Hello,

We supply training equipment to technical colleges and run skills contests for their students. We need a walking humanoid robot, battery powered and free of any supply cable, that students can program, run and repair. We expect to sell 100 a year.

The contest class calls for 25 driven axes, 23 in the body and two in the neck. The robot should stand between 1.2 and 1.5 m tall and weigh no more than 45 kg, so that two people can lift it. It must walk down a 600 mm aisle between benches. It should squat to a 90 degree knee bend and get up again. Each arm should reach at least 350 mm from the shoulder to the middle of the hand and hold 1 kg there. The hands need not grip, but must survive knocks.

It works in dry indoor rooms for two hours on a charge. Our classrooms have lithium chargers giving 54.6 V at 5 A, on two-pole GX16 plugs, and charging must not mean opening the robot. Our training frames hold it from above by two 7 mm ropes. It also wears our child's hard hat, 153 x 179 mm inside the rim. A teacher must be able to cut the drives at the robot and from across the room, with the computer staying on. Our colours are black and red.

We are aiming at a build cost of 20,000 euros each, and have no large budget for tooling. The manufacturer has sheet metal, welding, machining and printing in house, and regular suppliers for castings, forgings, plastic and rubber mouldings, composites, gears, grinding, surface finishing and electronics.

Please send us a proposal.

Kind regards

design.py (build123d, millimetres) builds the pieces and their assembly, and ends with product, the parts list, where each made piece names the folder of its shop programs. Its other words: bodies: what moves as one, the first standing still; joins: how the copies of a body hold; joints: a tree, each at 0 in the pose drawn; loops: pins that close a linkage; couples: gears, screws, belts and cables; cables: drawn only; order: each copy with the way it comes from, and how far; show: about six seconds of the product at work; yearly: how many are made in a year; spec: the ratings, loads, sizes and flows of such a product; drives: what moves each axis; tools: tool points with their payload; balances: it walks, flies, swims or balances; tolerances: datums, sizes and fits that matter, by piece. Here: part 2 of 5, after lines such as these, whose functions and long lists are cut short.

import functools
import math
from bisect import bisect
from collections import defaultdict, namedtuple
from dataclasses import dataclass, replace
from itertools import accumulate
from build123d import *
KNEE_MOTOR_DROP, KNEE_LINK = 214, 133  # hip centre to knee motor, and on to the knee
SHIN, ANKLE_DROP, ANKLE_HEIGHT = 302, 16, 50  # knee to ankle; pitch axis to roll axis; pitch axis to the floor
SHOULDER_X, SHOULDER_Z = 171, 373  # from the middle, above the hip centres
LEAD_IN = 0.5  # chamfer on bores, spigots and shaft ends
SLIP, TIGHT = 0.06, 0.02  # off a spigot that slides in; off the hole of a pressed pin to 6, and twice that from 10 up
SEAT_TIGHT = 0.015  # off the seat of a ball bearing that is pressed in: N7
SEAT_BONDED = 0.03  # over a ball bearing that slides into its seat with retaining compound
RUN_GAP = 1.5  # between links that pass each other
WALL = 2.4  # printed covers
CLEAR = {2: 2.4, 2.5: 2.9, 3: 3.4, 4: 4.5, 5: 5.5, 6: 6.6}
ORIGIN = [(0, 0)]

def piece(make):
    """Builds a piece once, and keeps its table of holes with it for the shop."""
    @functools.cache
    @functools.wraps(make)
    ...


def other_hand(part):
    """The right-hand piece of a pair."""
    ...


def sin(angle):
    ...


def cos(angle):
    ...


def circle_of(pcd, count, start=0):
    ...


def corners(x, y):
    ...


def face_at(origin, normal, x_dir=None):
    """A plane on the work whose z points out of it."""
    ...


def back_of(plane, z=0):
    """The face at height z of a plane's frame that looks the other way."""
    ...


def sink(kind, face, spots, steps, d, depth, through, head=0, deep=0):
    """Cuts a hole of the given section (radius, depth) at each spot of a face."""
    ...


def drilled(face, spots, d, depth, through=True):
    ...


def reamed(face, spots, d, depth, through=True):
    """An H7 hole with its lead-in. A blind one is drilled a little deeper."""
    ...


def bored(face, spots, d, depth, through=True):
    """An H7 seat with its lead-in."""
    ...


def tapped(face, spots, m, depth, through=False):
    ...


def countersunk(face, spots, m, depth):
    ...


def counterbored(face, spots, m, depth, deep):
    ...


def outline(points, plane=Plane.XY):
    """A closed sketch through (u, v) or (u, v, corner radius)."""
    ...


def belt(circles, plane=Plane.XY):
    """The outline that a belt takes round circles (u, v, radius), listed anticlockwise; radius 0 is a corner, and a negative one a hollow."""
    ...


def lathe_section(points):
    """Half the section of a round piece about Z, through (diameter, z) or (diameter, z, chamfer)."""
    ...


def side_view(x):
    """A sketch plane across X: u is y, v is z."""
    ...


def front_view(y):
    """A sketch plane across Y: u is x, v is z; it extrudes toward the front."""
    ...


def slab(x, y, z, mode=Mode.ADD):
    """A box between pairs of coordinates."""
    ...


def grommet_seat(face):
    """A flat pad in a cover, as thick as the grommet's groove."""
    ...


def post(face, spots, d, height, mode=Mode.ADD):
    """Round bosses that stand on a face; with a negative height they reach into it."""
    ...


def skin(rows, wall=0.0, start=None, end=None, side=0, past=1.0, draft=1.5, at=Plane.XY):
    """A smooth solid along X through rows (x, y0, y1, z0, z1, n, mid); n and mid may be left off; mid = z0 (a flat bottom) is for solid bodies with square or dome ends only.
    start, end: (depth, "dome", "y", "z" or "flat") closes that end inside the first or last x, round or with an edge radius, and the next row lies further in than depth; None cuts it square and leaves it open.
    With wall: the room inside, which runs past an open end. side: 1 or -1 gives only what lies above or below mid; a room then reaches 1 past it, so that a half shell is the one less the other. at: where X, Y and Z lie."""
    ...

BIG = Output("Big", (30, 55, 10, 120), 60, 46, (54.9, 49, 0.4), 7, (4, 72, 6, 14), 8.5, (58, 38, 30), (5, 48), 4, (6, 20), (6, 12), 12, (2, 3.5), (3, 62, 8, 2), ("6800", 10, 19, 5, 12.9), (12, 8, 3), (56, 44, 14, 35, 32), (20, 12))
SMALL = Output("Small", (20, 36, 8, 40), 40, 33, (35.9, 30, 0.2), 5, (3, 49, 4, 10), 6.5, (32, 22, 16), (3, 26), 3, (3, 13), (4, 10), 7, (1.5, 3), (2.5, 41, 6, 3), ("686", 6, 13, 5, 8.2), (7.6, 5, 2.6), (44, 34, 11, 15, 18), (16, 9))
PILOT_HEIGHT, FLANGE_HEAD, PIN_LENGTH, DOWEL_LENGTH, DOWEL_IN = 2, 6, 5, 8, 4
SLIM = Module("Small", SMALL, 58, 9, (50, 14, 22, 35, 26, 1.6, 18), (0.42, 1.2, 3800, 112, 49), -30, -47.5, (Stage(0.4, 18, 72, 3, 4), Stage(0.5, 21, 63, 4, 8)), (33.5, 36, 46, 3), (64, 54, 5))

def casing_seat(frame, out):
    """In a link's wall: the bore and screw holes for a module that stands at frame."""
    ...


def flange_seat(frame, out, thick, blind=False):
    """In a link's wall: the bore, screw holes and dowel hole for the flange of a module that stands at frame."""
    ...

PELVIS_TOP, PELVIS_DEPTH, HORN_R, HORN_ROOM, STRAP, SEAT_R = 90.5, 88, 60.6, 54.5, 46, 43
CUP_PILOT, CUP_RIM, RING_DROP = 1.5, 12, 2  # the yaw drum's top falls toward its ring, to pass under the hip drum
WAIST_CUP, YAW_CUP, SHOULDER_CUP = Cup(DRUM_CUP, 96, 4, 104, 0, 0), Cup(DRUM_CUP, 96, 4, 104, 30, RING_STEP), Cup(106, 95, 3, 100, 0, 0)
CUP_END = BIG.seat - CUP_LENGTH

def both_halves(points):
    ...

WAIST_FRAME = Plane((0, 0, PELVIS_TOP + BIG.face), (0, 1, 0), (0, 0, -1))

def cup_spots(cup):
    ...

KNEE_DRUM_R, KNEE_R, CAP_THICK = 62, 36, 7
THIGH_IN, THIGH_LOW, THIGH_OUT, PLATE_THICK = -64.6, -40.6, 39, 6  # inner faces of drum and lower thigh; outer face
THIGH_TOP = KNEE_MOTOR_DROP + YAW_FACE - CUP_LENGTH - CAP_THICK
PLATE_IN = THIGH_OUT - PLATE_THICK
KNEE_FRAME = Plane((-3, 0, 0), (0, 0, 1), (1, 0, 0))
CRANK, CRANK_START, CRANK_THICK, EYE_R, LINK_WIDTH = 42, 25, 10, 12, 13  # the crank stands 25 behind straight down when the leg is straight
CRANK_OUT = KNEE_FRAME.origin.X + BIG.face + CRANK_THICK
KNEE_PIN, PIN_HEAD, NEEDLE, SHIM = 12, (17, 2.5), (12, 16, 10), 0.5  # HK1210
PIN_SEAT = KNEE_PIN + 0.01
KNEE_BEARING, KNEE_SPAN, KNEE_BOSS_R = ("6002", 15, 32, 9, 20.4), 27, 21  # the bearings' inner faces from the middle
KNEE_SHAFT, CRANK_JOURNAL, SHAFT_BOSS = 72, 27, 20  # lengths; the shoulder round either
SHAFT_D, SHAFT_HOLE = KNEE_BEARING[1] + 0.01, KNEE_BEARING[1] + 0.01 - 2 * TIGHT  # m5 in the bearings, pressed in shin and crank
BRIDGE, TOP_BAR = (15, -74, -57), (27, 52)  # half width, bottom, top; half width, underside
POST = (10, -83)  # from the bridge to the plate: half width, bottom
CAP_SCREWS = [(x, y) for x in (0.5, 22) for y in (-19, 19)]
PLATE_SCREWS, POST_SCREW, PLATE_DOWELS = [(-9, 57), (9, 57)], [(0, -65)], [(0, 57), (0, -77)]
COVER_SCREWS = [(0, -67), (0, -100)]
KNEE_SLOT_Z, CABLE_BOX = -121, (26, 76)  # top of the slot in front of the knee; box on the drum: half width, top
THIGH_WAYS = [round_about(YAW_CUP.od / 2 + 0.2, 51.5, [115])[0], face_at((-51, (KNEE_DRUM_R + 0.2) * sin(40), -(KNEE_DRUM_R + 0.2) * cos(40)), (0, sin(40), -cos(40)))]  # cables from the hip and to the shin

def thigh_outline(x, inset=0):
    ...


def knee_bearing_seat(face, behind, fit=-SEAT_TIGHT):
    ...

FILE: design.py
@piece
def make_thigh_frame():
    seat, (half, low, high), (bar, under) = KNEE_FRAME.origin.X, BRIDGE, TOP_BAR
    cheek, bridge = THIGH_LOW + WALL, both_halves([(-half, high), (-half, low), (1 - POST[0], POST[1])])
    with BuildPart() as frame:
        with BuildSketch(side_view(seat)) as plate:
            add(belt([(bar, under, 0), (bar, THIGH_TOP, 0), (-bar, THIGH_TOP, 0), (-bar, under, 0), (0, 0, SEAT_R), *((y, z, 0) for y, z in bridge), (0, 0, SEAT_R)]))
            fillet([v for v in plate.vertices() if min(abs(v.Y - under), abs(v.Y - high)) < 0.01], 11)
        extrude(amount=BIG.seat, dir=(1, 0, 0))
        slab((seat - 3, PLATE_IN), (-bar, bar), (under, THIGH_TOP))
        extrude(outline(bridge, side_view(cheek)), seat - cheek, dir=(1, 0, 0))
        extrude(outline(both_halves([(POST[0], high, 4), (POST[0], POST[1], 4)]), side_view(seat)), PLATE_IN - seat, dir=(1, 0, 0))
        extrude(belt([(half, low, 0), (-half, low, 0), (0, -KNEE_LINK, KNEE_BOSS_R)], side_view(cheek)), -KNEE_SPAN - cheek, dir=(1, 0, 0))
        knee_bearing_seat(face_at((-KNEE_SPAN, 0, -KNEE_LINK), (1, 0, 0)), 4)
        casing_seat(KNEE_FRAME, BIG)
        tapped(Plane.XY.offset(THIGH_TOP), CAP_SCREWS[:2], 5, 9)
        tapped(Plane.XY.offset(THIGH_TOP), CAP_SCREWS[2:], 5, THIGH_TOP - under, through=True)
        tapped(side_view(PLATE_IN), PLATE_SCREWS, 4, 9.5)
        tapped(side_view(PLATE_IN), POST_SCREW, 6, 12)
        reamed(side_view(PLATE_IN), PLATE_DOWELS, BIG.dowel - TIGHT, 5, through=False)
        tapped(back_of(side_view(cheek)), [(y, -z) for y, z in COVER_SCREWS], 3, 7)
    return frame.part


@piece
def make_thigh_plate():
    """The thigh's outer wall; the rim round the knee is on its front edge, and so each leg has its own."""
    rim_x = SHIN_HEAD + RUN_GAP
    with BuildPart() as plate:
        extrude(belt([(30, THIGH_TOP, 0), (-30, THIGH_TOP, 0), (0, 0, KNEE_DRUM_R), (0, -KNEE_LINK, KNEE_R), (0, 0, KNEE_DRUM_R)], side_view(PLATE_IN)), PLATE_THICK, dir=(1, 0, 0))
        post(side_view(PLATE_IN), [(0, -2)], 100, 3, Mode.SUBTRACT)
        post(side_view(KNEE_SPAN), [(0, 0), (0, -KNEE_LINK)], 2 * KNEE_BOSS_R - 2, THIGH_OUT - KNEE_SPAN)
        with BuildSketch(side_view(rim_x)):
            add(belt([(0, 0, KNEE_DRUM_R), (0, -KNEE_LINK, KNEE_R)]))
            add(belt([(0, 0, KNEE_DRUM_R - 4), (0, -KNEE_LINK, KNEE_R - 4)]), mode=Mode.SUBTRACT)
            add(outline([(-70, KNEE_SLOT_Z - 0.5), (-70, -180), (-4, -180), (-4, KNEE_SLOT_Z - 0.5)]), mode=Mode.INTERSECT)
        extrude(amount=PLATE_IN - rim_x)
        for z in (-KNEE_LINK, 0):  # shin and crank bring their bearings with them
            knee_bearing_seat(face_at((KNEE_SPAN, 0, z), (-1, 0, 0)), 1, SEAT_BONDED)
        reamed(back_of(side_view(PLATE_IN)), [(y, -z) for y, z in PLATE_DOWELS], BIG.dowel + 0.02, 3.5, through=False)
        countersunk(side_view(THIGH_OUT), PLATE_SCREWS, 4, PLATE_THICK)
        countersunk(side_view(THIGH_OUT), POST_SCREW, 6, PLATE_THICK)
    return plate.part


@piece
def make_thigh_cover():
    half, top = CABLE_BOX
    with BuildPart() as collar:  # the apron under the yaw drum
        post(Plane.XY.offset(THIGH_TOP - 0.3), ORIGIN, YAW_CUP.od, -50)
        slab((THIGH_IN, PLATE_IN - 0.2), (-70, 70), (0, 70), Mode.INTERSECT)
    with BuildPart() as room:
        post(Plane.XY.offset(THIGH_TOP), ORIGIN, YAW_CUP.od - 2 * WALL, -45)
        slab((THIGH_IN, PLATE_IN - WALL), (-70, 70), (0, 70), Mode.INTERSECT)
        post(side_view(THIGH_IN + WALL), ORIGIN, 2 * (KNEE_DRUM_R - WALL), 110)
        extrude(thigh_outline(THIGH_LOW + WALL, WALL), 80, dir=(1, 0, 0))
        slab((THIGH_IN + WALL, -40), (WALL - half, half - WALL), (40, top - WALL))
        slab((0, 40), (-TOP_BAR[0] - 0.5, TOP_BAR[0] + 0.5), (40, 70))
        post(Plane.XY.offset(THIGH_TOP - 0.3), ORIGIN, YAW_CUP.od + 1, 20)
    with BuildPart() as cover:
        post(side_view(THIGH_IN), ORIGIN, 2 * KNEE_DRUM_R, THIGH_LOW - THIGH_IN)
        fillet(cover.edges().sort_by(Axis.X)[0], 3)
        extrude(thigh_outline(THIGH_LOW), PLATE_IN - 0.2 - THIGH_LOW, dir=(1, 0, 0))
        add(collar.part)
        extrude(outline([(half, 40), (half, top, 5), (-half, top, 5), (-half, 40)], side_view(THIGH_IN)), 26, dir=(1, 0, 0))
        add(room.part, mode=Mode.SUBTRACT)
        slab((-SHIN_HEAD - RUN_GAP, 40), (-70, 70), (-180, KNEE_SLOT_Z), Mode.SUBTRACT)
        slab((-SHIN_HALF - RUN_GAP, 40), (10, 70), (-180, -36), Mode.SUBTRACT)  # for the link and the folded shin
        countersunk(back_of(side_view(THIGH_LOW)), [(y, -z) for y, z in COVER_SCREWS], 3, WALL)
        for face in THIGH_WAYS:
            grommet_seat(face)
    return cover.part


@piece
def make_knee_crank():
    """In its module's frame. Its journal runs in the thigh's plate, so that the link pulls between two bearings."""
    boss = KNEE_SPAN - 0.5 - CRANK_OUT + CRANK_THICK
    with BuildPart() as crank:
        extrude(belt([(0, 0, 32), (CRANK, 0, EYE_R)], Plane.XY.offset(BIG.face)), CRANK_THICK)
        post(Plane.XY.offset(BIG.face), ORIGIN, SHAFT_BOSS, boss)
        flange_seat(Plane.XY, BIG, CRANK_THICK, blind=True)
        reamed(back_of(Plane.XY, BIG.face + PILOT_HEIGHT + 0.5), ORIGIN, SHAFT_HOLE, boss - PILOT_HEIGHT - 0.5)
        chamfer(crank.edges().group_by(Axis.Z)[-1].sort_by(SortBy.RADIUS)[0], 0.3)
        reamed(Plane.XY.offset(BIG.face + CRANK_THICK), [(CRANK, 0)], PIN_SEAT - 2 * TIGHT, CRANK_THICK)
    return crank.part


@piece
def make_knee_link():
    with BuildPart() as link:
        with BuildSketch() as plan:
            with Locations((0, 0), (KNEE_LINK, 0)):
                Circle(EYE_R)
            Rectangle(KNEE_LINK, LINK_WIDTH, align=(Align.MIN, Align.CENTER))
            fillet([v for v in plan.vertices() if abs(v.Y) > 1], 8)
        extrude(amount=NEEDLE[2])
        bored(Plane.XY.offset(NEEDLE[2]), [(0, 0), (KNEE_LINK, 0)], NEEDLE[1] - 2 * TIGHT, NEEDLE[2])  # the drawn cups are pressed in
    return link.part


@piece
def make_knee_pin():
    """Pressed into its lever below z = 0."""
    head = NEEDLE[2] + SHIM + 0.4
    with BuildPart() as pin:
        revolve(lathe_section([(0, 0.5 - CRANK_THICK), (PIN_SEAT, 0.5 - CRANK_THICK, LEAD_IN), (PIN_SEAT, 0), (KNEE_PIN, SHIM), (KNEE_PIN, head), (PIN_HEAD[0], head), (PIN_HEAD[0], head + PIN_HEAD[1], LEAD_IN), (0, head + PIN_HEAD[1])]), Axis.Z)
    return pin.part


# ---------------------------------------------------------------- shin (origin: the knee), ankle and foot (origin: the ankle's pitch axis)
SHIN_HEAD, SHIN_HALF, HEAD_R, CALF_R, ANKLE_R = 21, 26, 35, 33.5, 14
SHIN_TAPER = (-38, -80)  # from the head's width to the calf's
SHIN_CROWN = (-30, -55, 42, 230)  # its rounded front: y and z where it is slimmest, radius across, hollow radius along
SHIN_FLOOR, SHIN_HOLLOW = -20, 18  # floor and half width of the hollow that is milled from behind
ANKLE_WALLS, MOTOR_OPENING = (SHIN_HALF, 34), (-26, 37)  # outer faces of the two motors' seats; the lower motor lies open in front, so far below and above its axis
ROD_LENGTHS, ANKLE_CRANK, ANKLE_CRANK_THICK = (165, 90), 27, 7  # the two motors above the ankle
FOOT_BALL_X, FOOT_LEVER, FOOT_RISE = (44, 49), 31, 0  # the inner and the outer ball on the foot's cross bar: from the middle, ahead of the ankle and above it
ROD_SPANS = (167, 93)  # from ball to ball
CRANK_HUB, CRANK_STEP = 4, 18  # the ankle crank's hub is stepped down for the rod to lean past it: its thickness, and the step from the axis
BALL, EYE, ROD_END_REACH, ROD_D = (12.7, 13, 8), (18, 6.75), 34, 12  # rod end M6: ball, its width, its necks; eye, its width
ROD_ENGAGED, JAM_NUT = 12, (10, 6, 3)  # thread of each rod end in the rod; ISO 4035 M6
ROD_START = ROD_END_REACH - ROD_ENGAGED
SHIN_CLIP = (0, -90)  # on the inner wall
ROD_X = [wall - SMALL.seat + SMALL.face + ANKLE_CRANK_THICK + BALL[1] / 2 for wall in ANKLE_WALLS]
ANKLE_BEARING, ANKLE_PIN, ANKLE_SHIM = ("6900", 10, 22, 6, 13.8), 10, 1
ANKLE_HOLE = ANKLE_PIN + 0.01 - 2 * TIGHT  # for an m6 dowel
ANKLE_SLEEVE = 12  # between each pair of inner rings, so that no ball takes the dowel's push
CROSS, CROSS_R, FORK_ROOF, LUG, LUG_HALF, CROSS_BAR = (18.5, 22.5), 14, 46, 8, 15, 13  # half lengths along the pitch and roll axes
SOLE, FOOT_THICK, FOOT_WIDTH, TOE, HEEL = 4, 6, 82, 132, 78
FOOT_TOP = SOLE + FOOT_THICK - ANKLE_HEIGHT
CLEVIS_SCREWS = corners(9, CROSS[1] + ANKLE_SHIM + LUG / 2)
KNEE_LEVER = (CRANK * sin(CRANK_START), -CRANK * cos(CRANK_START))


def ankle_frame(k, s=1):
    """The upper (0) or lower (1) ankle module on side s: the upper one faces inward, and the sockets look back."""
    side = s * (-1, 1)[k]
    return Plane((side * (ANKLE_WALLS[k] - SMALL.seat), 0, ROD_LENGTHS[k] - SHIN), (0, 1, 0), (side, 0, 0))


def shin_crown():
    """What is taken off the shin's front to round it."""
    (y, z, across, along), half = SHIN_CROWN, SHIN_HALF + 1
    side, axis = y + across - math.sqrt(across ** 2 - half ** 2), Axis((0, y - along, z), (1, 0, 0))
    with BuildLine(Plane.XY.offset(z)) as line:
        ThreePointArc((-half, side), (0, y), (half, side))
        Polyline((half, side), (half, -60), (-half, -60), (-half, side))
    return Solid.revolve(Face(line.wire()).rotate(axis, -26), 43, axis)


@piece
def make_shin():
    upper, lower = (length - SHIN for length in ROD_LENGTHS)
    fork, pocket, wall, (narrow, wide) = CROSS[0] + ANKLE_SHIM, SLIM.od + 2, ANKLE_WALLS[1], SHIN_TAPER
    front = [(0, 0, HEAD_R), (0, upper, 36), (-42, -177, -18), (0, lower, CALF_R), (-52, -278, -40), (0, -SHIN, ANKLE_R)]
    back = [(0, lower, CALF_R), (48, -177, -20), (0, upper, 36), (82, -77, -60), (*KNEE_LEVER, 13)]
    with BuildPart() as shin:
        extrude(belt(front + back, Plane.YZ), SHIN_HALF, both=True)
        add(shin_crown(), mode=Mode.SUBTRACT)
        for s in (1, -1):  # the head lies between the thigh's cheeks
            extrude(outline([(s * SHIN_HEAD, 40), (s * SHIN_HEAD, narrow), (s * SHIN_HALF, wide), (s * 30, wide), (s * 30, 40)], Plane.XZ), 45, both=True, mode=Mode.SUBTRACT)
        extrude(belt([(0, lower + 27, 16), (0, lower, CALF_R), (0, lower - 32, 14), (0, lower, CALF_R)], side_view(SHIN_HALF)), wall - SHIN_HALF, dir=(1, 0, 0))
        extrude(outline([(10.4, 40), (10.4, -12), (3, -30, 8), (3, -56, 8), (40, -56), (40, 40)], side_view(CRANK_OUT)), 20, dir=(1, 0, 0), mode=Mode.SUBTRACT)  # room for the link
        post(side_view(-KNEE_SPAN), ORIGIN, SHAFT_BOSS, 2 * KNEE_SPAN)
        hollow = [(-14, -16, 7.5), (-14, -60), (-SHIN_HOLLOW, -72, 7.5), (-SHIN_HOLLOW, upper + 35, 7.5), (SHIN_HOLLOW, upper + 35, 7.5), (SHIN_HOLLOW, -64, 7.5), (5, -64), (5, -16, 7.5)]
        extrude(outline(hollow, front_view(40)), 40 - SHIN_FLOOR, dir=(0, -1, 0), mode=Mode.SUBTRACT)
        for k in (0, 1):
            post(ankle_frame(k), ORIGIN, pocket, -60, Mode.SUBTRACT)
            casing_seat(ankle_frame(k), SMALL)
        below, above = (lower + z for z in MOTOR_OPENING)
        extrude(outline([(-30, below), (wall - SMALL.seat, below), (wall - SMALL.seat, above, 7.5), (-30, above)], Plane.XZ), 40, dir=(0, -1, 0), mode=Mode.SUBTRACT)
        extrude(outline([(fork, -SHIN - 20), (fork, FORK_ROOF + 8 - SHIN, 8), (-fork, FORK_ROOF + 8 - SHIN, 8), (-fork, -SHIN - 20)], Plane.XZ), 40, both=True, mode=Mode.SUBTRACT)
        reamed(side_view(KNEE_SPAN), ORIGIN, SHAFT_HOLE, 2 * KNEE_SPAN)
        reamed(side_view(CRANK_OUT), [KNEE_LEVER], PIN_SEAT - 2 * TIGHT, CRANK_OUT - 5)
        reamed(side_view(SHIN_HALF), [(0, -SHIN)], ANKLE_HOLE, 2 * SHIN_HALF)
        tapped(face_at((-SHIN_HALF, *SHIN_CLIP), (-1, 0, 0)), ORIGIN, 4, SHIN_HALF - SHIN_HOLLOW, through=True)
    return shin.part


@piece
def make_ankle_crank():
    """In its module's frame."""
    with BuildPart() as crank:
        extrude(belt([(0, 0, 18), (ANKLE_CRANK, 0, 7)], Plane.XY.offset(SMALL.face)), ANKLE_CRANK_THICK)
        slab((-20, CRANK_STEP), (-20, 20), (SMALL.face + CRANK_HUB, SMALL.face + ANKLE_CRANK_THICK), Mode.SUBTRACT)
        flange_seat(Plane.XY, SMALL, CRANK_HUB)
        tapped(Plane.XY.offset(SMALL.face + ANKLE_CRANK_THICK), [(ANKLE_CRANK, 0)], 6, ANKLE_CRANK_THICK, through=True)
    return crank.part


@piece
def make_ankle_rod(k):
    """It stands on z = 0, and is tapped at each end for a rod end."""
    length = ROD_SPANS[k] - 2 * ROD_START
    with BuildPart() as rod:
        revolve(lathe_section([(0, 0), (ROD_D, 0, LEAD_IN), (ROD_D, length, LEAD_IN), (0, length)]), Axis.Z)
        for end in (Plane.XY.offset(length), back_of(Plane.XY)):
            tapped(end, ORIGIN, 6, ROD_ENGAGED + 2)
    return rod.part


@piece
def make_rod_end():
    """The ball's bore runs along x and the shank points down."""
    with BuildPart() as end:
        post(side_view(-EYE[1] / 2), ORIGIN, EYE[0], EYE[1])
        revolve(lathe_section([(0, -7), (6, -7), (6, -ROD_END_REACH, LEAD_IN), (0, -ROD_END_REACH)]), Axis.Z)
        Sphere(BALL[0] / 2 + 0.03, rotation=(0, 90, 0), mode=Mode.SUBTRACT)
    return end.part


@piece
def make_rod_ball():
    with BuildPart() as ball:
        Sphere(BALL[0] / 2, rotation=(0, 90, 0))
        post(side_view(-BALL[1] / 2), ORIGIN, BALL[2], BALL[1])
        post(side_view(-BALL[1] / 2), ORIGIN, 6.02, BALL[1], Mode.SUBTRACT)
    return ball.part


@piece
def make_ankle_cross():
    (x, y), r = CROSS, CROSS_R
    with BuildPart() as cross:
        extrude(belt([(0, 0, r), (-y, -3, 0), (-y, -ANKLE_DROP - r - 1, 0), (y, -ANKLE_DROP - r - 1, 0), (y, -3, 0)], Plane.YZ), x, both=True)
        extrude(belt([(x, r + 1, 0), (-x, r + 1, 0), (-x, 3 - ANKLE_DROP, 0), (0, -ANKLE_DROP, r), (x, 3 - ANKLE_DROP, 0)], Plane.XZ), y, both=True, mode=Mode.INTERSECT)
        for s in (1, -1):
            for face in (face_at((s * x, 0, 0), (s, 0, 0)), face_at((0, s * y, -ANKLE_DROP), (0, s, 0))):
                bored(face, ORIGIN, ANKLE_BEARING[2] - SEAT_TIGHT, ANKLE_BEARING[3], through=False)
                post(face, ORIGIN, ANKLE_BEARING[2] - 5, -ANKLE_BEARING[3] - 1, Mode.SUBTRACT)
        drilled(side_view(x), ORIGIN, ANKLE_SLEEVE + 0.5, 2 * x)
        drilled(front_view(-y), [(0, -ANKLE_DROP)], ANKLE_SLEEVE + 0.5, 2 * y)
    return cross.part


@piece
def make_foot_clevis():
    inner, bar = CROSS[1] + ANKLE_SHIM, [x - BALL[1] / 2 for x in FOOT_BALL_X]
    outer, floor = inner + LUG, FOOT_TOP + 6
    with BuildPart() as clevis:
        extrude(outline([(outer, FOOT_TOP), (outer, -3, 2), (inner, -3), (inner, floor, 5.5), (-inner, floor, 5.5), (-inner, FOOT_RISE + 7, 6), (-FOOT_LEVER - 7, FOOT_RISE + 7, 6),
                         (-FOOT_LEVER - 7, FOOT_RISE - 5, 6), (-outer, -10, 5.5), (-outer, FOOT_TOP)], Plane.YZ), LUG_HALF, both=True)
        post(side_view(-bar[0]), [(-FOOT_LEVER, FOOT_RISE)], CROSS_BAR, sum(bar))
        for s, x in zip((-1, 1), bar):
            tapped(face_at((s * x, -FOOT_LEVER, FOOT_RISE), (s, 0, 0)), ORIGIN, 6, 14)
        reamed(face_at((0, outer, -ANKLE_DROP), (0, 1, 0)), ORIGIN, ANKLE_HOLE, 2 * outer + 1)
        tapped(back_of(Plane.XY, FOOT_TOP), CLEVIS_SCREWS, 4, 10)
    return clevis.part


def foot_outline(z):
    return belt([(0, HEEL - 34, 34), (0, FOOT_WIDTH / 2 - TOE, FOOT_WIDTH / 2)], Plane.XY.offset(z))


@piece
def make_foot_plate():
    with BuildPart() as plate:
        extrude(foot_outline(FOOT_TOP - FOOT_THICK), FOOT_THICK, dir=(0, 0, 1))
        countersunk(back_of(Plane.XY, FOOT_TOP - FOOT_THICK), CLEVIS_SCREWS, 4, FOOT_THICK)
    return plate.part


@piece
def make_sole():
    with BuildPart() as sole:
        extrude(foot_outline(-ANKLE_HEIGHT), SOLE, dir=(0, 0, 1))
    return sole.part


@piece
def make_right(make, *sizes):
    return other_hand(make(*sizes))


# ---------------------------------------------------------------- torso frame and electrics (origin: between the hip centres)
FLOOR_Z = WAIST_FRAME.origin.Z - CUP_END
FLOOR_D, FLOOR_BORE, DECK = 115, 86, (52, 63, FLOOR_Z + 18, FLOOR_Z + 28)  # the deck on the floor ring: half width, half depth, bottom, top
SIDE_THICK, SIDE_HALF, SIDE_R, NECK_DECK = 6, 46, 54.2, (409, 419)
FLOOR_BOLTS = circle_of(WAIST_CUP.pcd, 6, 90)
SIDE_OUT = DECK[0] + SIDE_THICK
HOIST_Z, HOIST_R, HOIST_HOLE = 445, 11, 11  # the lugs for the hoisting ropes
SHOULDER_FRAME = Plane((SIDE_OUT - CUP_END, 0, SHOULDER_Z), (0, 1, 0), (1, 0, 0))
FLOOR_SCREWS = [(y, (DECK[2] + DECK[3]) / 2) for y in (-36, -12, 12, 36)]
DECK_SCREWS = [(y, sum(NECK_DECK) / 2) for y in (-40, 40)]
POWER_BOARD, SPACER = (84, 100, 1.6), (6, 3.2, 6)
BOARD_Z = 262
EDGE_SOCKETS = {"battery": (-42, -6), "contactor": (-42, -28), "right leg": (-16, -50), "left leg": (0, -50), "waist": (16, -50), "right arm": (42, -6), "left arm": (42, -24)}  # their mouths, on the board
HEADERS = {"stop": (15, 42), "switch": (1, 42), "radio": (-13, 42), "coil": (-35, 32), "CAN": (-35, 16), "computer": (35, 32), "inertial": (35, 14)}  # upright plugs
BOARD_SCREWS = [(y, BOARD_Z + z) for y, z in corners(30, 44)]
TRAY, TRAY_SCREWS = (100, -57, 25, 305, 3), [(-30, -48), (30, -48), (-45.5, 0), (45.5, 0)]  # width, front, back wall, its top, sheet
COMPUTER_Z = 252
TRAY_WINDOWS = [(32, 22, -16, 10), (32, 36, COMPUTER_Z, 10)]  # in floor and back wall: half width, half length, middle, corner
BATTERY, BATTERY_SCREWS = (103.6, -62, 21, 135), [(-38, 200)]  # width, front, back, height
BATTERY_PAD = 2  # rubber between the pack and the tray's screws
CHARGE_PORT, CHARGE_THREAD, CHARGE_DEPTH = (20, 8), 8, 14  # on the pack's top; the charging socket's thread, and its whole length behind the panel's face
COMPUTER, COMPUTER_SCREWS = (100, 36, 100), [(x, COMPUTER_Z + z) for x, z in corners(43, 43)]
FLANK_LOW_SCREWS, FLANK_TOP_SCREWS, PANEL_LOW_SCREWS = corners(44, 49), corners(38, 38), corners(30, 58.5)  # the rear pair comes first
COLLAR_SCREWS = [(-25, -14), (25, -14)]
PAN_Y = 26  # the neck's upright axis
NECK_SCREWS = [(x, PAN_Y + y) for x in (-19.5, 19.5) for y in (-5, 14)]
# Standard servo: its ears' underside lies on z = 0, its output turns about z, and its longer end points to -x.
SERVO, SERVO_AXIS = (40.4, 20, -26.7, 10), 10.1  # case: length, width, bottom, top; the output from its nearer end
SERVO_EARS, SERVO_COLLAR, SPLINE = (54.5, 2.5, 4.4), (13, 1.6), (5.9, 15.4)  # length, thickness, holes; diameter, height; diameter, top
SERVO_HORN, HORN_SPOTS = (20, 4.5, 17.3), circle_of(14, 4, 45)  # diameter, thickness, face; four M3
SERVO_MIDDLE = SERVO_AXIS - SERVO[0] / 2
EAR_SPOTS = [(SERVO_MIDDLE + u, v) for u, v in corners(24.75, 5)]
PAN_FRAME = Plane((0, PAN_Y, NECK_DECK[1]), (0, 1, 0), (0, 0, 1))


@piece
def make_torso_floor():
    half, depth, low, top = DECK
    with BuildPart() as floor:
        post(Plane.XY.offset(FLOOR_Z), ORIGIN, WAIST_CUP.bore - SLIP, -CUP_PILOT)
        post(Plane.XY.offset(FLOOR_Z), ORIGIN, FLOOR_D, low - FLOOR_Z)
        extrude(outline([(*p, 3) for p in corners(half, depth)], Plane.XY.offset(low)), top - low)
        post(Plane.XY.offset(top), ORIGIN, FLOOR_BORE, -40, Mode.SUBTRACT)
        counterbored(Plane.XY.offset(top), FLOOR_BOLTS, WAIST_CUP.screw, top - FLOOR_Z + CUP_PILOT, top - FLOOR_Z - 7)
        tapped(Plane.XY.offset(top), TRAY_SCREWS, 3, 7)
        tapped(back_of(Plane.XY, low), FLANK_LOW_SCREWS + PANEL_LOW_SCREWS, 3, 7)
        for s in (1, -1):
            tapped(face_at((s * half, 0, 0), (s, 0, 0)), [(y, s * z) for y, z in FLOOR_SCREWS], 4, 7.2)
    return floor.part


@piece
def make_torso_side():
    low, top, face = DECK[2], NECK_DECK[1], side_view(DECK[0])
    with BuildPart() as side:
        with BuildSketch(face) as plan:
            add(outline([(-SIDE_HALF, low, 3), (SIDE_HALF, low, 3), (SIDE_HALF, top, 4), (-SIDE_HALF, top, 4)]))
            with Locations((0, SHOULDER_Z)):
                Circle(SIDE_R)
            with Locations((0, HOIST_Z - 20)):
                SlotCenterToCenter(40, 2 * HOIST_R, 90)
            on_ring = [v for v in plan.vertices() if abs(math.hypot(v.X, v.Y - SHOULDER_Z) - SIDE_R) < 0.01 and abs(v.X) < 50]
            fillet([v for v in on_ring if v.Y < top + 1], 8)
            fillet([v for v in plan.vertices() if abs(math.hypot(v.X, v.Y - SHOULDER_Z) - SIDE_R) < 0.01 and abs(abs(v.X) - HOIST_R) < 0.01], 3.5)
        extrude(amount=SIDE_THICK)
        post(side_view(SIDE_OUT), [(0, SHOULDER_Z)], SHOULDER_CUP.bore - SLIP, CUP_PILOT)
        post(face, [(0, SHOULDER_Z)], 80, 10, Mode.SUBTRACT)
        extrude(outline([(y, z, 10) for y, z in ((-24, 194), (24, 194), (24, 312), (-24, 312))], face), 10, dir=(1, 0, 0), mode=Mode.SUBTRACT)
        countersunk(back_of(SHOULDER_FRAME, CUP_END - SIDE_THICK), cup_spots(SHOULDER_CUP), SHOULDER_CUP.screw, SIDE_THICK + CUP_PILOT)
        countersunk(side_view(SIDE_OUT), FLOOR_SCREWS + DECK_SCREWS, 4, SIDE_THICK)
        drilled(side_view(SIDE_OUT), BATTERY_SCREWS + [(-y, z) for y, z in BATTERY_SCREWS], CLEAR[4], SIDE_THICK)
        tapped(side_view(SIDE_OUT), BOARD_SCREWS, 3, SIDE_THICK, through=True)
        for x, s in ((SIDE_OUT, 1), (DECK[0], -1)):  # the rope's hole has no sharp edge
            sink("countersink", face_at((x, 0, HOIST_Z), (s, 0, 0)), ORIGIN, [(HOIST_HOLE / 2 + 1.5, 0), (HOIST_HOLE / 2, 1.5), (HOIST_HOLE / 2, SIDE_THICK)], HOIST_HOLE, SIDE_THICK, True, HOIST_HOLE + 3)
    return side.part


@piece
def make_neck_deck():
    low, top = NECK_DECK
    with BuildPart() as deck:
        extrude(outline([(*p, 3) for p in corners(DECK[0], SIDE_HALF)], Plane.XY.offset(low)), top - low)
        for s in (1, -1):
            extrude(outline([(s * 28, -4, 5.5), (s * 44, -4, 5.5), (s * 44, 26, 5.5), (s * 28, 26, 5.5)], Plane.XY.offset(low)), top - low, dir=(0, 0, 1), mode=Mode.SUBTRACT)
            tapped(face_at((s * DECK[0], 0, 0), (s, 0, 0)), [(y, s * z) for y, z in DECK_SCREWS], 4, 7.2)
        countersunk(back_of(Plane.XY, low), [(x, -y) for x, y in NECK_SCREWS], 4, top - low)
        extrude(outline([(SERVO_MIDDLE + u, v, 3.5) for u, v in corners(SERVO[0] / 2 + 0.25, SERVO[1] / 2 + 2.5)], PAN_FRAME), top - low, dir=(0, 0, -1), mode=Mode.SUBTRACT)
        tapped(PAN_FRAME, EAR_SPOTS, 3, top - low, through=True)
        tapped(Plane.XY.offset(top), FLANK_TOP_SCREWS + COLLAR_SCREWS, 3, top - low, through=True)
    return deck.part

@piece
def make_battery_tray():
    width, front, back, top, t = TRAY
    z = DECK[3]
    with BuildPart() as tray:
        extrude(outline([(front, z), (back + t, z, 2 * t), (back + t, top), (back, top), (back, z + t, t), (front, z + t)], Plane.YZ), width / 2, both=True)
        for (half, reach, middle, r), plane in zip(TRAY_WINDOWS, (Plane.XY.offset(z), front_view(back + t))):
            extrude(outline([(u, middle + v, r) for u, v in corners(half, reach)], plane), t, dir=plane.z_dir, mode=Mode.SUBTRACT)
        countersunk(Plane.XY.offset(z + t), TRAY_SCREWS, 3, t)
        countersunk(front_view(back), COMPUTER_SCREWS, 3, t)
    return tray.part


def battery_outline(z):
    width, front, back, _ = BATTERY
    return outline([(width / 2, front, 5), (width / 2, back, 5), (-width / 2, back, 5), (-width / 2, front, 5)], Plane.XY.offset(z))


@piece
def make_battery_pad():
    with BuildPart() as pad:
        extrude(battery_outline(DECK[3] + TRAY[4]), BATTERY_PAD)
    return pad.part


@piece
def make_battery():
    width, _, _, height = BATTERY
    z = DECK[3] + TRAY[4] + BATTERY_PAD
    with BuildPart() as pack:
        extrude(battery_outline(z), height)
        slab((10, 30), (-52, -42), (z + height, z + height + 8))  # XT60 socket
        post(Plane.XY.offset(z + height), [CHARGE_PORT], 10, 8)
        for s in (1, -1):
            post(face_at((s * width / 2, *BATTERY_SCREWS[0]), (s, 0, 0)), ORIGIN, 4, -9, Mode.SUBTRACT)
    return pack.part


@piece
def make_computer():
    width, depth, height = COMPUTER
    y, z = TRAY[2] + TRAY[4], COMPUTER_Z
    with BuildPart() as computer:
        slab((-width / 2, width / 2), (y, y + depth - 12), (z - height / 2, z + height / 2))
        for x in range(-42, 43, 12):  # fins
            slab((x - 2, x + 2), (y + depth - 12, y + depth), (z - height / 2, z + height / 2))
        post(face_at((0, y + depth - 12, z), (0, 1, 0)), ORIGIN, 50, 14)  # fan
        post(front_view(y), COMPUTER_SCREWS, 3, -7, Mode.SUBTRACT)
    return computer.part


@piece
def make_power_board():
    width, height, thick = POWER_BOARD
    with BuildPart() as board:
        with BuildSketch():
            Rectangle(width, height)
            with Locations(*((y, z - BOARD_Z) for y, z in BOARD_SCREWS)):
                Circle(1.6, mode=Mode.SUBTRACT)
        extrude(amount=thick)
    return board.part


@piece
def make_eared_box(length, width, height, span):
    """A bought unit on z = 0 with two ears."""
    with BuildPart() as unit:
        extrude(outline([(*p, 3) for p in corners(span / 2 + 5, 6)]), 3)
        extrude(outline([(*p, 2) for p in corners(length / 2, width / 2)]), height)
        drilled(Plane.XY.offset(3), [(-span / 2, 0), (span / 2, 0)], CLEAR[3], 3)
    return unit.part


@piece
def make_stop_button():
    """For a 16 hole; the panel's face is z = 0."""
    with BuildPart() as button:
        revolve(lathe_section([(0, 27), (30, 27, 5), (30, 13, 1), (13, 13), (13, 5), (20, 5, 1), (20, 0), (16, 0), (16, -STOP_BODY), (0, -STOP_BODY)]), Axis.Z)
    return button.part


@piece
def make_stop_contacts():
    """They clip onto the button's end, behind its nut."""
    with BuildPart() as contacts:
        extrude(outline([(*p, 2) for p in corners(10, 10)], Plane.XY.offset(-STOP_BODY)), 6, dir=(0, 0, -1))
        slab((-8.7, 8.7), (-8.9, 8.9), (-BUTTON_DEPTH[0], -STOP_BODY - 6))
    return contacts.part


@piece
def make_power_button():
    with BuildPart() as button:
        revolve(lathe_section([(0, 2), (18, 2, 1), (18, 0), (16, 0), (16, -15), (14, -15), (14, -BUTTON_DEPTH[1]), (0, -BUTTON_DEPTH[1])]), Axis.Z)
    return button.part


@piece
def make_charging_socket():
    """GX16, for a 16 hole, with its cap on; the panel's face is z = 0."""
    with BuildPart() as socket:
        revolve(lathe_section([(0, 8), (17, 8, 1), (17, 2), (19, 2, LEAD_IN), (19, 0), (16, 0), (16, -CHARGE_THREAD), (12, -CHARGE_THREAD), (12, -CHARGE_DEPTH), (0, -CHARGE_DEPTH)]), Axis.Z)
    return socket.part


# ---------------------------------------------------------------- chest
CHEST_LOW, CHEST_TOP, PANEL_HALF, BACK, CHEST_SEAM = 170, 432, 45, 114, 0.3
# The chest from the side, as a belt round circles (y, z, radius) from the breast down: first at the panels' edges, then at places x across a flank.
PANEL = [(-56, 380, 41), (-72, 214, 16), (-62, CHEST_LOW + 12, 12), (68, CHEST_LOW + 12, 12), (BACK - 16, 212, 16), (BACK - 30, 338, 30), (52, CHEST_TOP - 30, 30), (-20, CHEST_TOP - 30, 30)]
PANEL_CROWN = (7, 11, 4)  # in the middle of the front panel the first three stand so much further forward
ARM_RIM = (0, SHOULDER_Z, 57.5)
FLANK = [(PANEL_HALF + CHEST_SEAM, PANEL),
         (62, [(-52, 379, 42), (-67, 216, 17), (-57, 182, 12), (59, 182, 12), (94, 214, 17), (80, 337, 30), (36, 398, 33), (-12, 396, 35)]),
         (76, [(-43, 377, 45), (-55, 221, 20), (-40, 193, 14), (44, 193, 14), (85, 220, 20), (73, 332, 30), (18, 384, 46)]),
         (86, [(-34, 376, 48), (-36, 222, 26), (64, 226, 26), (58, 326, 30), (14, 377, 54)]),
         (91, [(-29, 375, 49), (-20, 248, 28), (42, 248, 28), (38, 326, 32), (11, 375, 56)]),
         (93, [(-26, 375, 50), (-6, 300, 34), (16, 300, 34), (10, 374, 57)]),
         (96, [(-23, 374, 51), (2, 354, 52), (8, 373, 58)]),
         (103, [(-15, 373, 53), (0, 371, 58), (4, 373, 58)]),
         (113, [])]
FLANK_LUG = (11, 3)  # width and thickness of the lugs on floor and deck
WINDOW = (80, -69, 212, 320)  # x and y of its outer edge, bottom, top
CHEST_HOLES, CHEST_SCREWS, CHEST_HOLE_RISE = [(-39, 0), (39, 0)], [(-19, 0), (19, 0)], 36  # a row across the breast, so many degrees above level
RADIO, RADIO_DEPTH, SPOT_FACE = (48, 18, 10), 7, 1.5  # the receiver that the two screws hold; its face, and their heads, below the breast's crown
CAMERA, CAMERA_LEAD_Y, NECK_LEADS_Y = (98, -83, -64, 422, 441), -70, 76  # width, front, back, bottom, top; holes for leads
BUTTONS, BUTTON_DEPTH, STOP_BODY, PANEL_NUT = [(-18, 316), (22, 316)], (28, 26), 9.5, 3  # stop and power, on the back
UPRIGHT = Plane((0, 0, 0), (0, 0, 1), (0, 1, 0))  # lofts along z: their y is x, their z is y
BREAST = face_at((0, PANEL[0][0] - PANEL_CROWN[0], PANEL[0][1]), (0, -cos(CHEST_HOLE_RISE), sin(CHEST_HOLE_RISE))).offset(PANEL[0][2])


def back_slope(k, x):
    """The middle of the flat that follows circle k of the panel."""
    (y, z, r), (y2, z2, r2) = PANEL[k:k + 2]
    out = math.degrees(math.atan2(z2 - z, y2 - y) - math.acos((r - r2) / math.hypot(y2 - y, z2 - z)))
    return face_at((x, (y + y2) / 2, (z + z2) / 2), (0, cos(out), sin(out))).offset((r + r2) / 2)


BACK_WAYS = [back_slope(k, s * 28).offset(0.3) for k in (3, 5) for s in (1, -1)]  # cables to legs and arms
CHARGE_SEAT = back_slope(5, 0)


def panel_skin(inset):
    half = PANEL_HALF + bool(inset)
    with BuildPart(mode=Mode.PRIVATE) as panel:
        for x in (-half, 0, half):
            with BuildSketch(side_view(x)):
                add(belt([(y - (PANEL_CROWN[k] if k < len(PANEL_CROWN) and not x else 0), z, r - inset) for k, (y, z, r) in enumerate(PANEL)]))
        loft()
    return panel.part


def flank_skin(inset):
    """One loft from the panels' edge to the rim round the shoulder; the room inside runs past both ends."""
    rays = [a - 90 - 28 * sin(a) for a in range(0, 360, 4)]  # from the shoulder; closer together toward the waist

    def ring(x, circles):
        reach = [max(y * cos(a) + (z - SHOULDER_Z) * sin(a) + r for y, z, r in [*circles, ARM_RIM]) for a in range(360)]
        radii = [min(reach[b % 360] / cos(b - a) for b in range(round(a) - 85, round(a) + 86)) for a in rays]
        return [Vector(x, r * cos(a), SHOULDER_Z + r * sin(a)) for a, r in zip(rays, radii)]

    rings = [ring(*row) for row in FLANK]
    for _ in range(3):  # eases the turns between the rows
        rings = [rings[0], *([p + (q - p) * t for p, q in zip(a, b)] for a, b in zip(rings, rings[1:]) for t in (0.25, 0.75)), rings[-1]]
    run = [0, *accumulate(sum((q - p).length for p, q in zip(a, b)) for a, b in zip(rings, rings[1:]))]
    spots = [(bisect(run, s := run[-1] * (1 - cos(a)) / 2) - 1, s) for a in range(12, 174, 6)]
    rings = [rings[0], *([p + (q - p) * ((s - run[k]) / (run[k + 1] - run[k])) for p, q in zip(*rings[k:k + 2])] for k, s in spots), rings[-1]]
    wires = []
    for k, points in enumerate(rings):
        before, after, end = rings[max(k - 1, 0)], rings[min(k + 1, len(rings) - 1)], (k == len(rings) - 1) - (k == 0)
        moved = [p + (after[n] - before[n]).cross((points[(n + 1) % len(rays)] - p).normalized() + (p - points[n - 1]).normalized()).normalized() * inset for n, p in enumerate(points)]
        moved = [Vector(points[0].X + end * 0.2 * bool(inset), p.Y, p.Z) for p in moved] if end else moved
        wires.append(Wire([Edge.make_spline(moved, periodic=True, parameters=list(range(len(rays) + 1)))]))
    return Solid.make_loft(wires)


def panel_foot(s):
    """In a builder: leaves the front (-1) or the back (1) of the chest's middle, and gives it its seat under the torso's floor."""
    screws, (x, y) = [p for p in PANEL_LOW_SCREWS if p[1] * s > 0], FLANK_LOW_SCREWS[0]
    slab((-60, 60), (s * CHEST_SEAM / 2, s * 130), (100, 500), Mode.INTERSECT)
    post(Plane.XY.offset(DECK[2]), screws, 11, CHEST_LOW + 1 - DECK[2])
    post(Plane.XY.offset(DECK[2] + 1), ORIGIN, FLOOR_D + 1, -8, Mode.SUBTRACT)
    slab((-60, 60), (2 - y, y - 2), (100, DECK[2] + 1), Mode.SUBTRACT)
    for k in (1, -1):  # for the flanks' lugs
        slab((k * (x - 6), k * 60), (-y - 6, y + 6), (100, DECK[2] + 1), Mode.SUBTRACT)
    countersunk(back_of(Plane.XY, CHEST_LOW), [(u, -v) for u, v in screws], 3, DECK[2] - CHEST_LOW)


@piece
def make_chest_front():
    with BuildPart() as front:
        add(panel_skin(0))
        add(panel_skin(WALL), mode=Mode.SUBTRACT)
        panel_foot(-1)
        post(Plane.XY.offset(NECK_DECK[1]), COLLAR_SCREWS, 11, CHEST_TOP - NECK_DECK[1] - 1)
        drilled(Plane.XY.offset(CHEST_TOP + 1), COLLAR_SCREWS, CLEAR[3], 15)
        drilled(Plane.XY.offset(CHEST_TOP), [(0, CAMERA_LEAD_Y)], 9, 20)
        drilled(BREAST, CHEST_HOLES, 5, 12)
        post(BREAST.offset(-RADIO_DEPTH), CHEST_SCREWS, 12, RADIO_DEPTH - 2.2)
        counterbored(BREAST, CHEST_SCREWS, 4, RADIO_DEPTH, SPOT_FACE)
    return front.part


@piece
def make_chest_back():
    seat = NECK_DECK[1] + FLANK_LUG[1]
    with BuildPart() as back:
        extrude(belt(PANEL, Plane.YZ), PANEL_HALF, both=True)
        extrude(belt([(y, z, r - WALL) for y, z, r in PANEL], Plane.YZ), PANEL_HALF, both=True, mode=Mode.SUBTRACT)
        panel_foot(1)
        slab((-NECK_HALF - 0.5, NECK_HALF + 0.5), (-1, SIDE_HALF + 0.5), (NECK_DECK[1], 440), Mode.SUBTRACT)
        post(Plane.XY.offset(seat), FLANK_TOP_SCREWS[:2], 11, CHEST_TOP - seat - 1)
        countersunk(Plane.XY.offset(CHEST_TOP), FLANK_TOP_SCREWS[:2], 3, CHEST_TOP - seat)
        drilled(face_at((0, *PANEL[6][:2]), (0, sin(35), cos(35))).offset(PANEL[6][2] + 1), ORIGIN, 14, 6)  # for the neck's leads
        rear = face_at((0, BACK, 0), (0, 1, 0), (-1, 0, 0))
        for face, spots in ((rear, [(-x, z) for x, z in BUTTONS]), (CHARGE_SEAT, ORIGIN)):
            drilled(face, spots, 16.3, 5)
        with BuildSketch(rear):  # vents behind the computer's fan
            with Locations(*((0, z) for z in range(222, 290, 9))):
                SlotOverall(64, 4)
        extrude(amount=-5, mode=Mode.SUBTRACT)
        for face in BACK_WAYS:
            grommet_seat(face)
    return back.part


@piece
def make_chest_flank():
    """The left side of the chest, which swells into the shoulder's barrel."""
    (edge_x, edge_y, low, high), (width, thick), floor, deck = WINDOW, FLANK_LUG, DECK[2], NECK_DECK[1]
    lows, tops = ([p for p in spots if p[0] > 0] for spots in (FLANK_LOW_SCREWS, FLANK_TOP_SCREWS))
    corner = face_at((edge_x, edge_y, 0), (sin(50), -cos(50), 0))
    with BuildPart() as flank:
        add(flank_skin(0))
        add(flank_skin(WALL), mode=Mode.SUBTRACT)
        extrude(outline([(-50, low + 22), (-22, low, 12), (0, low, 6), (0, high, 4), (-50, high)], corner), 24, both=True, mode=Mode.SUBTRACT)
        slab((40, SIDE_OUT + 0.6), (-HOIST_R - 2, HOIST_R + 2), (415, 440), Mode.SUBTRACT)
        for x, y in lows:
            slab((x - width / 2, x + 12), (y - width / 2, y + width / 2), (floor - thick, floor))
        post(Plane.XY.offset(floor - thick), lows, 9, -3, Mode.SUBTRACT)
        post(Plane.XY.offset(floor + 1), ORIGIN, FLOOR_D + 1, -8, Mode.SUBTRACT)
        countersunk(back_of(Plane.XY, floor - thick), lows, 3, thick)
        for (x, y), (ahead, behind) in zip(tops, ((430.5, 430.5), (424.5, 427.5))):  # each hangs from the roof on a web
            slab((x - width / 2, DECK[0] - 1), (y - width / 2, y + width / 2), (deck, deck + thick))
            extrude(outline([(y - width / 2, deck), (y + width / 2, deck), (y + width / 2, behind), (y - width / 2, ahead)], side_view(DECK[0] - 1)), 5, dir=(-1, 0, 0))
        drilled(Plane.XY.offset(deck + thick), tops[:1], CLEAR[3], thick)
        countersunk(Plane.XY.offset(deck + thick), tops[1:], 3, thick)
    return flank.part


@piece
def make_radio_stop():
    """Its face with the two inserts lies on z = 0."""
    with BuildPart() as unit:
        extrude(outline([(*p, 2) for p in corners(RADIO[0] / 2, RADIO[1] / 2)]), RADIO[2], dir=(0, 0, -1))
        post(Plane.XY, CHEST_SCREWS, 4, 2 - RADIO[2], Mode.SUBTRACT)
    return unit.part


# ---------------------------------------------------------------- neck and head
NECK_HALF, NECK_SEAT, NECK_CHANNEL = 26, (438, 449), 13  # the bracket: half width; under and upper side of its bearing's seat; half width between its legs
NECK_TAIL, NECK_CHEEK, TAIL_FLOOR = [(114, NECK_SEAT[0]), (114, 445, 3), (94, 476, 5), (66, 479, 4), (66, NECK_SEAT[1], 5.5)], 5, 443  # its two cheeks behind the collar
PAN_BEARING, TILT_BEARING = ("6805", 25, 37, 7, 28.8), ("624", 4, 13, 5, 6.9)
SPINDLE_D, TURNTABLE, TURNTABLE_RECESS = 28, (66, 457, 462), 1.5  # diameter, bottom, top
TILT_Y, TILT_Z, HEAD_CHEEK = 38, 473, (26, 5, 10)  # the nodding axis; the yoke's cheeks: inner face, thickness, radius
TILT_FRAME = Plane((SERVO_HORN[2] - HEAD_CHEEK[0], TILT_Y, TILT_Z), (0, 1, 0), (-1, 0, 0))
EAR_POST, PIVOT_LUG, PIVOT_SHIM = (8.5, 7), (6, 7), 1  # width, thickness; thickness, half width
NECK_POST, YOKE_ROOF = (-8, -2, 557), 508  # the yoke's plate inside the head: front, back, top; its lower edge
NECK_DRIVER, NECK_DRIVER_SCREWS, NECK_PLUG = (41.8, 68, 90, 476), [(74, 451), (85, 451)], (12, 8, 15)  # width, front, back, top; the red plug on it: width, depth, height
COLLAR = [(CHEST_TOP, -45, 45, -50, 62, 2.3), (441, -42, 42, -40, 61, 2.2), (446, -37, 37, -22, 60, 2.1), (450, -35, 35, -11, 60, 2), (456, -34, 34, -8, 60, 2)]
TRUSS, TRUSS_ROOT, TRUSS_TIP = 5, -22, 13  # width of the bars that carry the camera; where the diagonals leave its arms, and meet its cross bar
CAMERA_SCREWS = [(-7, 436), (7, 436)]
HEAD = [(464, -12, 12, -67, -43, 2), (469, -24, 24, -79, -30, 2), (480, -38, 38, -92, -10, 2), (500, -49, 49, -101, 12, 2.1), (525, -56, 56, -105, 30, 2.2), (548, -59, 59, -104, 38, 2.2), (600, -58, 58, -102, 37, 2.2)]
HEAD_SPLIT, SKULL_LOW, HEAD_WALL, CROWN = -14, 522, 3, 595  # the crown is flat under the hat
FACE_SCREWS, SKULL_SCREWS = [(-10, 526), (10, 526), (0, 550)], [(-11, 540), (11, 540)]
HAT_Y, HAT_Z, HAT_PAD = -33, 541, (40, 3, -3)  # the pad under its liner: diameter, thickness, y
HAT = [(0, -79, 79, -92, 92, 2.1), (20, -77, 77, -90, 90, 2.1), (88, -75, 75, -88, 88, 2.1)]  # height, x, x, y, y, fullness
BRIM, PEAK = 8, 42


@piece
def make_servo_case():
    (length, width, bottom, top), (span, ear, hole), (collar, rise) = SERVO, SERVO_EARS, SERVO_COLLAR
    plan = lambda long, wide, r, z: outline([(SERVO_MIDDLE + u, v, r) for u, v in corners(long / 2, wide / 2)], Plane.XY.offset(z))
    with BuildPart() as case:
        extrude(plan(length - 0.5, width - 0.5, 1, bottom), top - bottom)
        for low, high in ((bottom, -17.5), (-17.2, 4.8), (5.1, top)):  # floor, middle and lid
            extrude(plan(length, width, 1, low), high - low)
        extrude(plan(span, width, 1.6, 0), ear)
        post(Plane.XY, EAR_SPOTS, hole, ear, Mode.SUBTRACT)
        post(Plane.XY.offset(top), ORIGIN, collar, rise)
        post(Plane.XY.offset(top), [(-8, 0)], 10, rise)
        post(Plane.XY.offset(top + rise), ORIGIN, SPLINE[0] + 0.4, -2, Mode.SUBTRACT)
    return case.part


@piece
def make_servo_output():
    with BuildPart() as output:
        post(Plane.XY.offset(SPLINE[1]), ORIGIN, SPLINE[0], SERVO[3] + SERVO_COLLAR[1] - 2 - SPLINE[1])
    return output.part


@piece
def make_servo_horn():
    d, thick, face = SERVO_HORN
    with BuildPart() as horn:
        revolve(lathe_section([(0, face), (d, face, 0.3), (d, face - thick, 0.3), (SPLINE[0], face - thick), (SPLINE[0], SPLINE[1]), (0, SPLINE[1])]), Axis.Z)
        post(Plane.XY.offset(face), HORN_SPOTS, 3, -thick, Mode.SUBTRACT)
    return horn.part


@piece
def make_neck_bracket():
    """Bridges the pan servo and carries the neck's bearing; the servos' driver stands between the cheeks of its tail."""
    (under, top), z, front = NECK_SEAT, NECK_DECK[1], PAN_Y - 23
    with BuildPart() as neck:
        extrude(outline([(front, z), (SIDE_HALF, z), (SIDE_HALF, under, 5.5), *NECK_TAIL, (front, top)], Plane.YZ), NECK_HALF, both=True)
        fillet(neck.edges().filter_by(Axis.Z).group_by(Axis.Y)[0], 18)
        slab((-NECK_CHANNEL, NECK_CHANNEL), (front, 60), (z, under), Mode.SUBTRACT)
        slab((NECK_CHEEK - NECK_HALF, NECK_HALF - NECK_CHEEK), (55, 120), (top, 490), Mode.SUBTRACT)
        extrude(outline(both_halves([(NECK_HALF - NECK_CHEEK, 60, 5.5), (NECK_HALF - NECK_CHEEK, 120)]), Plane.XY.offset(TAIL_FLOOR)), 10, dir=(0, 0, 1), mode=Mode.SUBTRACT)
        bored(Plane.XY.offset(top), [(0, PAN_Y)], PAN_BEARING[2] - SEAT_TIGHT, PAN_BEARING[3], through=False)
        post(Plane.XY.offset(top), [(0, PAN_Y)], PAN_BEARING[2] - 4, under - top, Mode.SUBTRACT)
        drilled(back_of(Plane.XY, under), [(0, -NECK_LEADS_Y)], 13, TAIL_FLOOR - under)
        tapped(back_of(Plane.XY, z), [(x, -y) for x, y in NECK_SCREWS], 4, 9)
        drilled(side_view(NECK_HALF), NECK_DRIVER_SCREWS, CLEAR[3], NECK_CHEEK)
    return neck.part


@piece
def make_neck_spindle():
    """From the pan servo's horn through the bearing to the turntable, in that servo's frame."""
    low, shoulder, top = SERVO_HORN[2], NECK_SEAT[1] - NECK_DECK[1], TURNTABLE[1] + TURNTABLE_RECESS - NECK_DECK[1]
    journal = PAN_BEARING[1] + 0.01
    with BuildPart() as spindle:
        revolve(lathe_section([(0, low), (journal, low, LEAD_IN), (journal, shoulder), (SPINDLE_D - SLIP, shoulder), (SPINDLE_D - SLIP, top, LEAD_IN), (0, top)]), Axis.Z)
        drilled(Plane.XY.offset(top), HORN_SPOTS, CLEAR[3], top - low)
    return spindle.part


@piece
def make_neck_turntable():
    """Two posts take the tilt servo's ears, and a lug the pivot opposite its output."""
    (d, low, top), (wide, thick), x = TURNTABLE, EAR_POST, TILT_FRAME.origin.X
    lug, middle, gap = HEAD_CHEEK[0] - PIVOT_SHIM, TILT_Y + SERVO_MIDDLE, SERVO[0] / 2 + 0.25
    with BuildPart() as table:
        post(Plane.XY.offset(low), [(0, PAN_Y)], d, top - low)
        for s in (1, -1):
            slab((x, x + thick), (middle + s * gap, middle + s * (gap + wide)), (top, TILT_Z + SERVO[1] / 2))
        slab((lug - PIVOT_LUG[0], lug), (TILT_Y - PIVOT_LUG[1], TILT_Y + PIVOT_LUG[1]), (top, TILT_Z + PIVOT_LUG[1]))
        bored(back_of(Plane.XY, low), [(0, -PAN_Y)], SPINDLE_D, TURNTABLE_RECESS, through=False)
        countersunk(PAN_FRAME.offset(top - NECK_DECK[1]), HORN_SPOTS, 3, top - low)
        tapped(TILT_FRAME, EAR_SPOTS, 3, thick, through=True)
        tapped(side_view(lug), [(TILT_Y, TILT_Z)], TILT_BEARING[1], PIVOT_LUG[0], through=True)
    return table.part


@piece
def make_head_yoke():
    (inner, thick, r), (front, back, top) = HEAD_CHEEK, NECK_POST
    with BuildPart() as yoke:
        extrude(belt([(TILT_Y, TILT_Z, r), (back + 11, 517, -11), (back, top, 0), (front, top, 0), (front + 12, 513, 12), (10, 470, -16)], Plane.YZ), inner + thick, both=True)
        slab((-inner, inner), (-20, 60), (450, YOKE_ROOF), Mode.SUBTRACT)
        reamed(side_view(inner + thick), [(TILT_Y, TILT_Z)], TILT_BEARING[2] - SEAT_TIGHT, thick)
        drilled(TILT_FRAME.offset(SERVO_HORN[2] + thick), HORN_SPOTS, CLEAR[3], thick)
        drilled(front_view(front), FACE_SCREWS, CLEAR[3], back - front)
        tapped(front_view(front), SKULL_SCREWS, 3, back - front, through=True)
    return yoke.part


@piece
def make_neck_driver():
    width, front, back, top = NECK_DRIVER
    side = NECK_HALF - NECK_CHEEK
    with BuildPart() as driver:
        extrude(outline([(front, TAIL_FLOOR, 1), (back, TAIL_FLOOR, 1), (back, top, 3), (front, top, 3)], side_view(side)), width, dir=(-1, 0, 0))
        post(side_view(side), NECK_DRIVER_SCREWS, 3, -7, Mode.SUBTRACT)
    return driver.part


@piece
def make_neck_plug():
    (width, depth, height), top = NECK_PLUG, Plane.XY.offset(NECK_DRIVER[3])
    with BuildPart() as plug:
        extrude(outline([(x, NECK_LEADS_Y + y, 2) for x, y in corners(width / 2, depth / 2)], top), height)
        chamfer(plug.edges().group_by(Axis.Z)[-1], 1.5)
    return plug.part


@piece
def make_collar():
    """The flare round the neck, and the truss that holds the camera out over the breast."""
    width, _, back, _, top = CAMERA
    half, slot = width / 2 - 1, NECK_HALF + 0.5
    with BuildPart() as collar:
        add(skin(COLLAR, draft=0, at=UPRIGHT))
        with BuildSketch(Plane.XY.offset(CHEST_TOP)):
            add(outline(both_halves([(half, back), (half, 24, 12), (30, 40)])))
            for s in (1, -1):
                add(outline([(s * TRUSS_TIP, back + TRUSS, 1), (s * (half - TRUSS), back + TRUSS, 1.5), (s * (half - TRUSS), TRUSS_ROOT, 1)]), mode=Mode.SUBTRACT)
        extrude(amount=top - 1 - CHEST_TOP)
        extrude(outline(both_halves([(slot, PAN_Y - 23.5, 18), (slot, 42), (50, 42), (50, 80)]), Plane.XY.offset(420)), 50, dir=(0, 0, 1), mode=Mode.SUBTRACT)
        counterbored(Plane.XY.offset(460), COLLAR_SCREWS, 3, 460 - CHEST_TOP, 460 - CHEST_TOP - 5)
        counterbored(face_at((0, 10, 0), (0, 1, 0), (-1, 0, 0)), CAMERA_SCREWS, 3, 10 - back, 10 - back - 26)
    return collar.part


@piece
def make_camera():
    width, front, back, low, top = CAMERA
    with BuildPart() as camera:
        extrude(outline([(x, (low + top) / 2 + z, 4) for x, z in corners(width / 2, (top - low) / 2)], front_view(back)), back - front, dir=(0, -1, 0))
        post(front_view(front), [(x, (low + top) / 2) for x in (-32, -12, 18, 33)], 9, -0.8, Mode.SUBTRACT)  # lenses
        post(front_view(back), CAMERA_SCREWS, 3, 5.5, Mode.SUBTRACT)
    return camera.part


@functools.cache
def head_skin(wall):
    return skin(HEAD[bool(wall):], wall, end=(42, "dome"), draft=0, at=UPRIGHT)
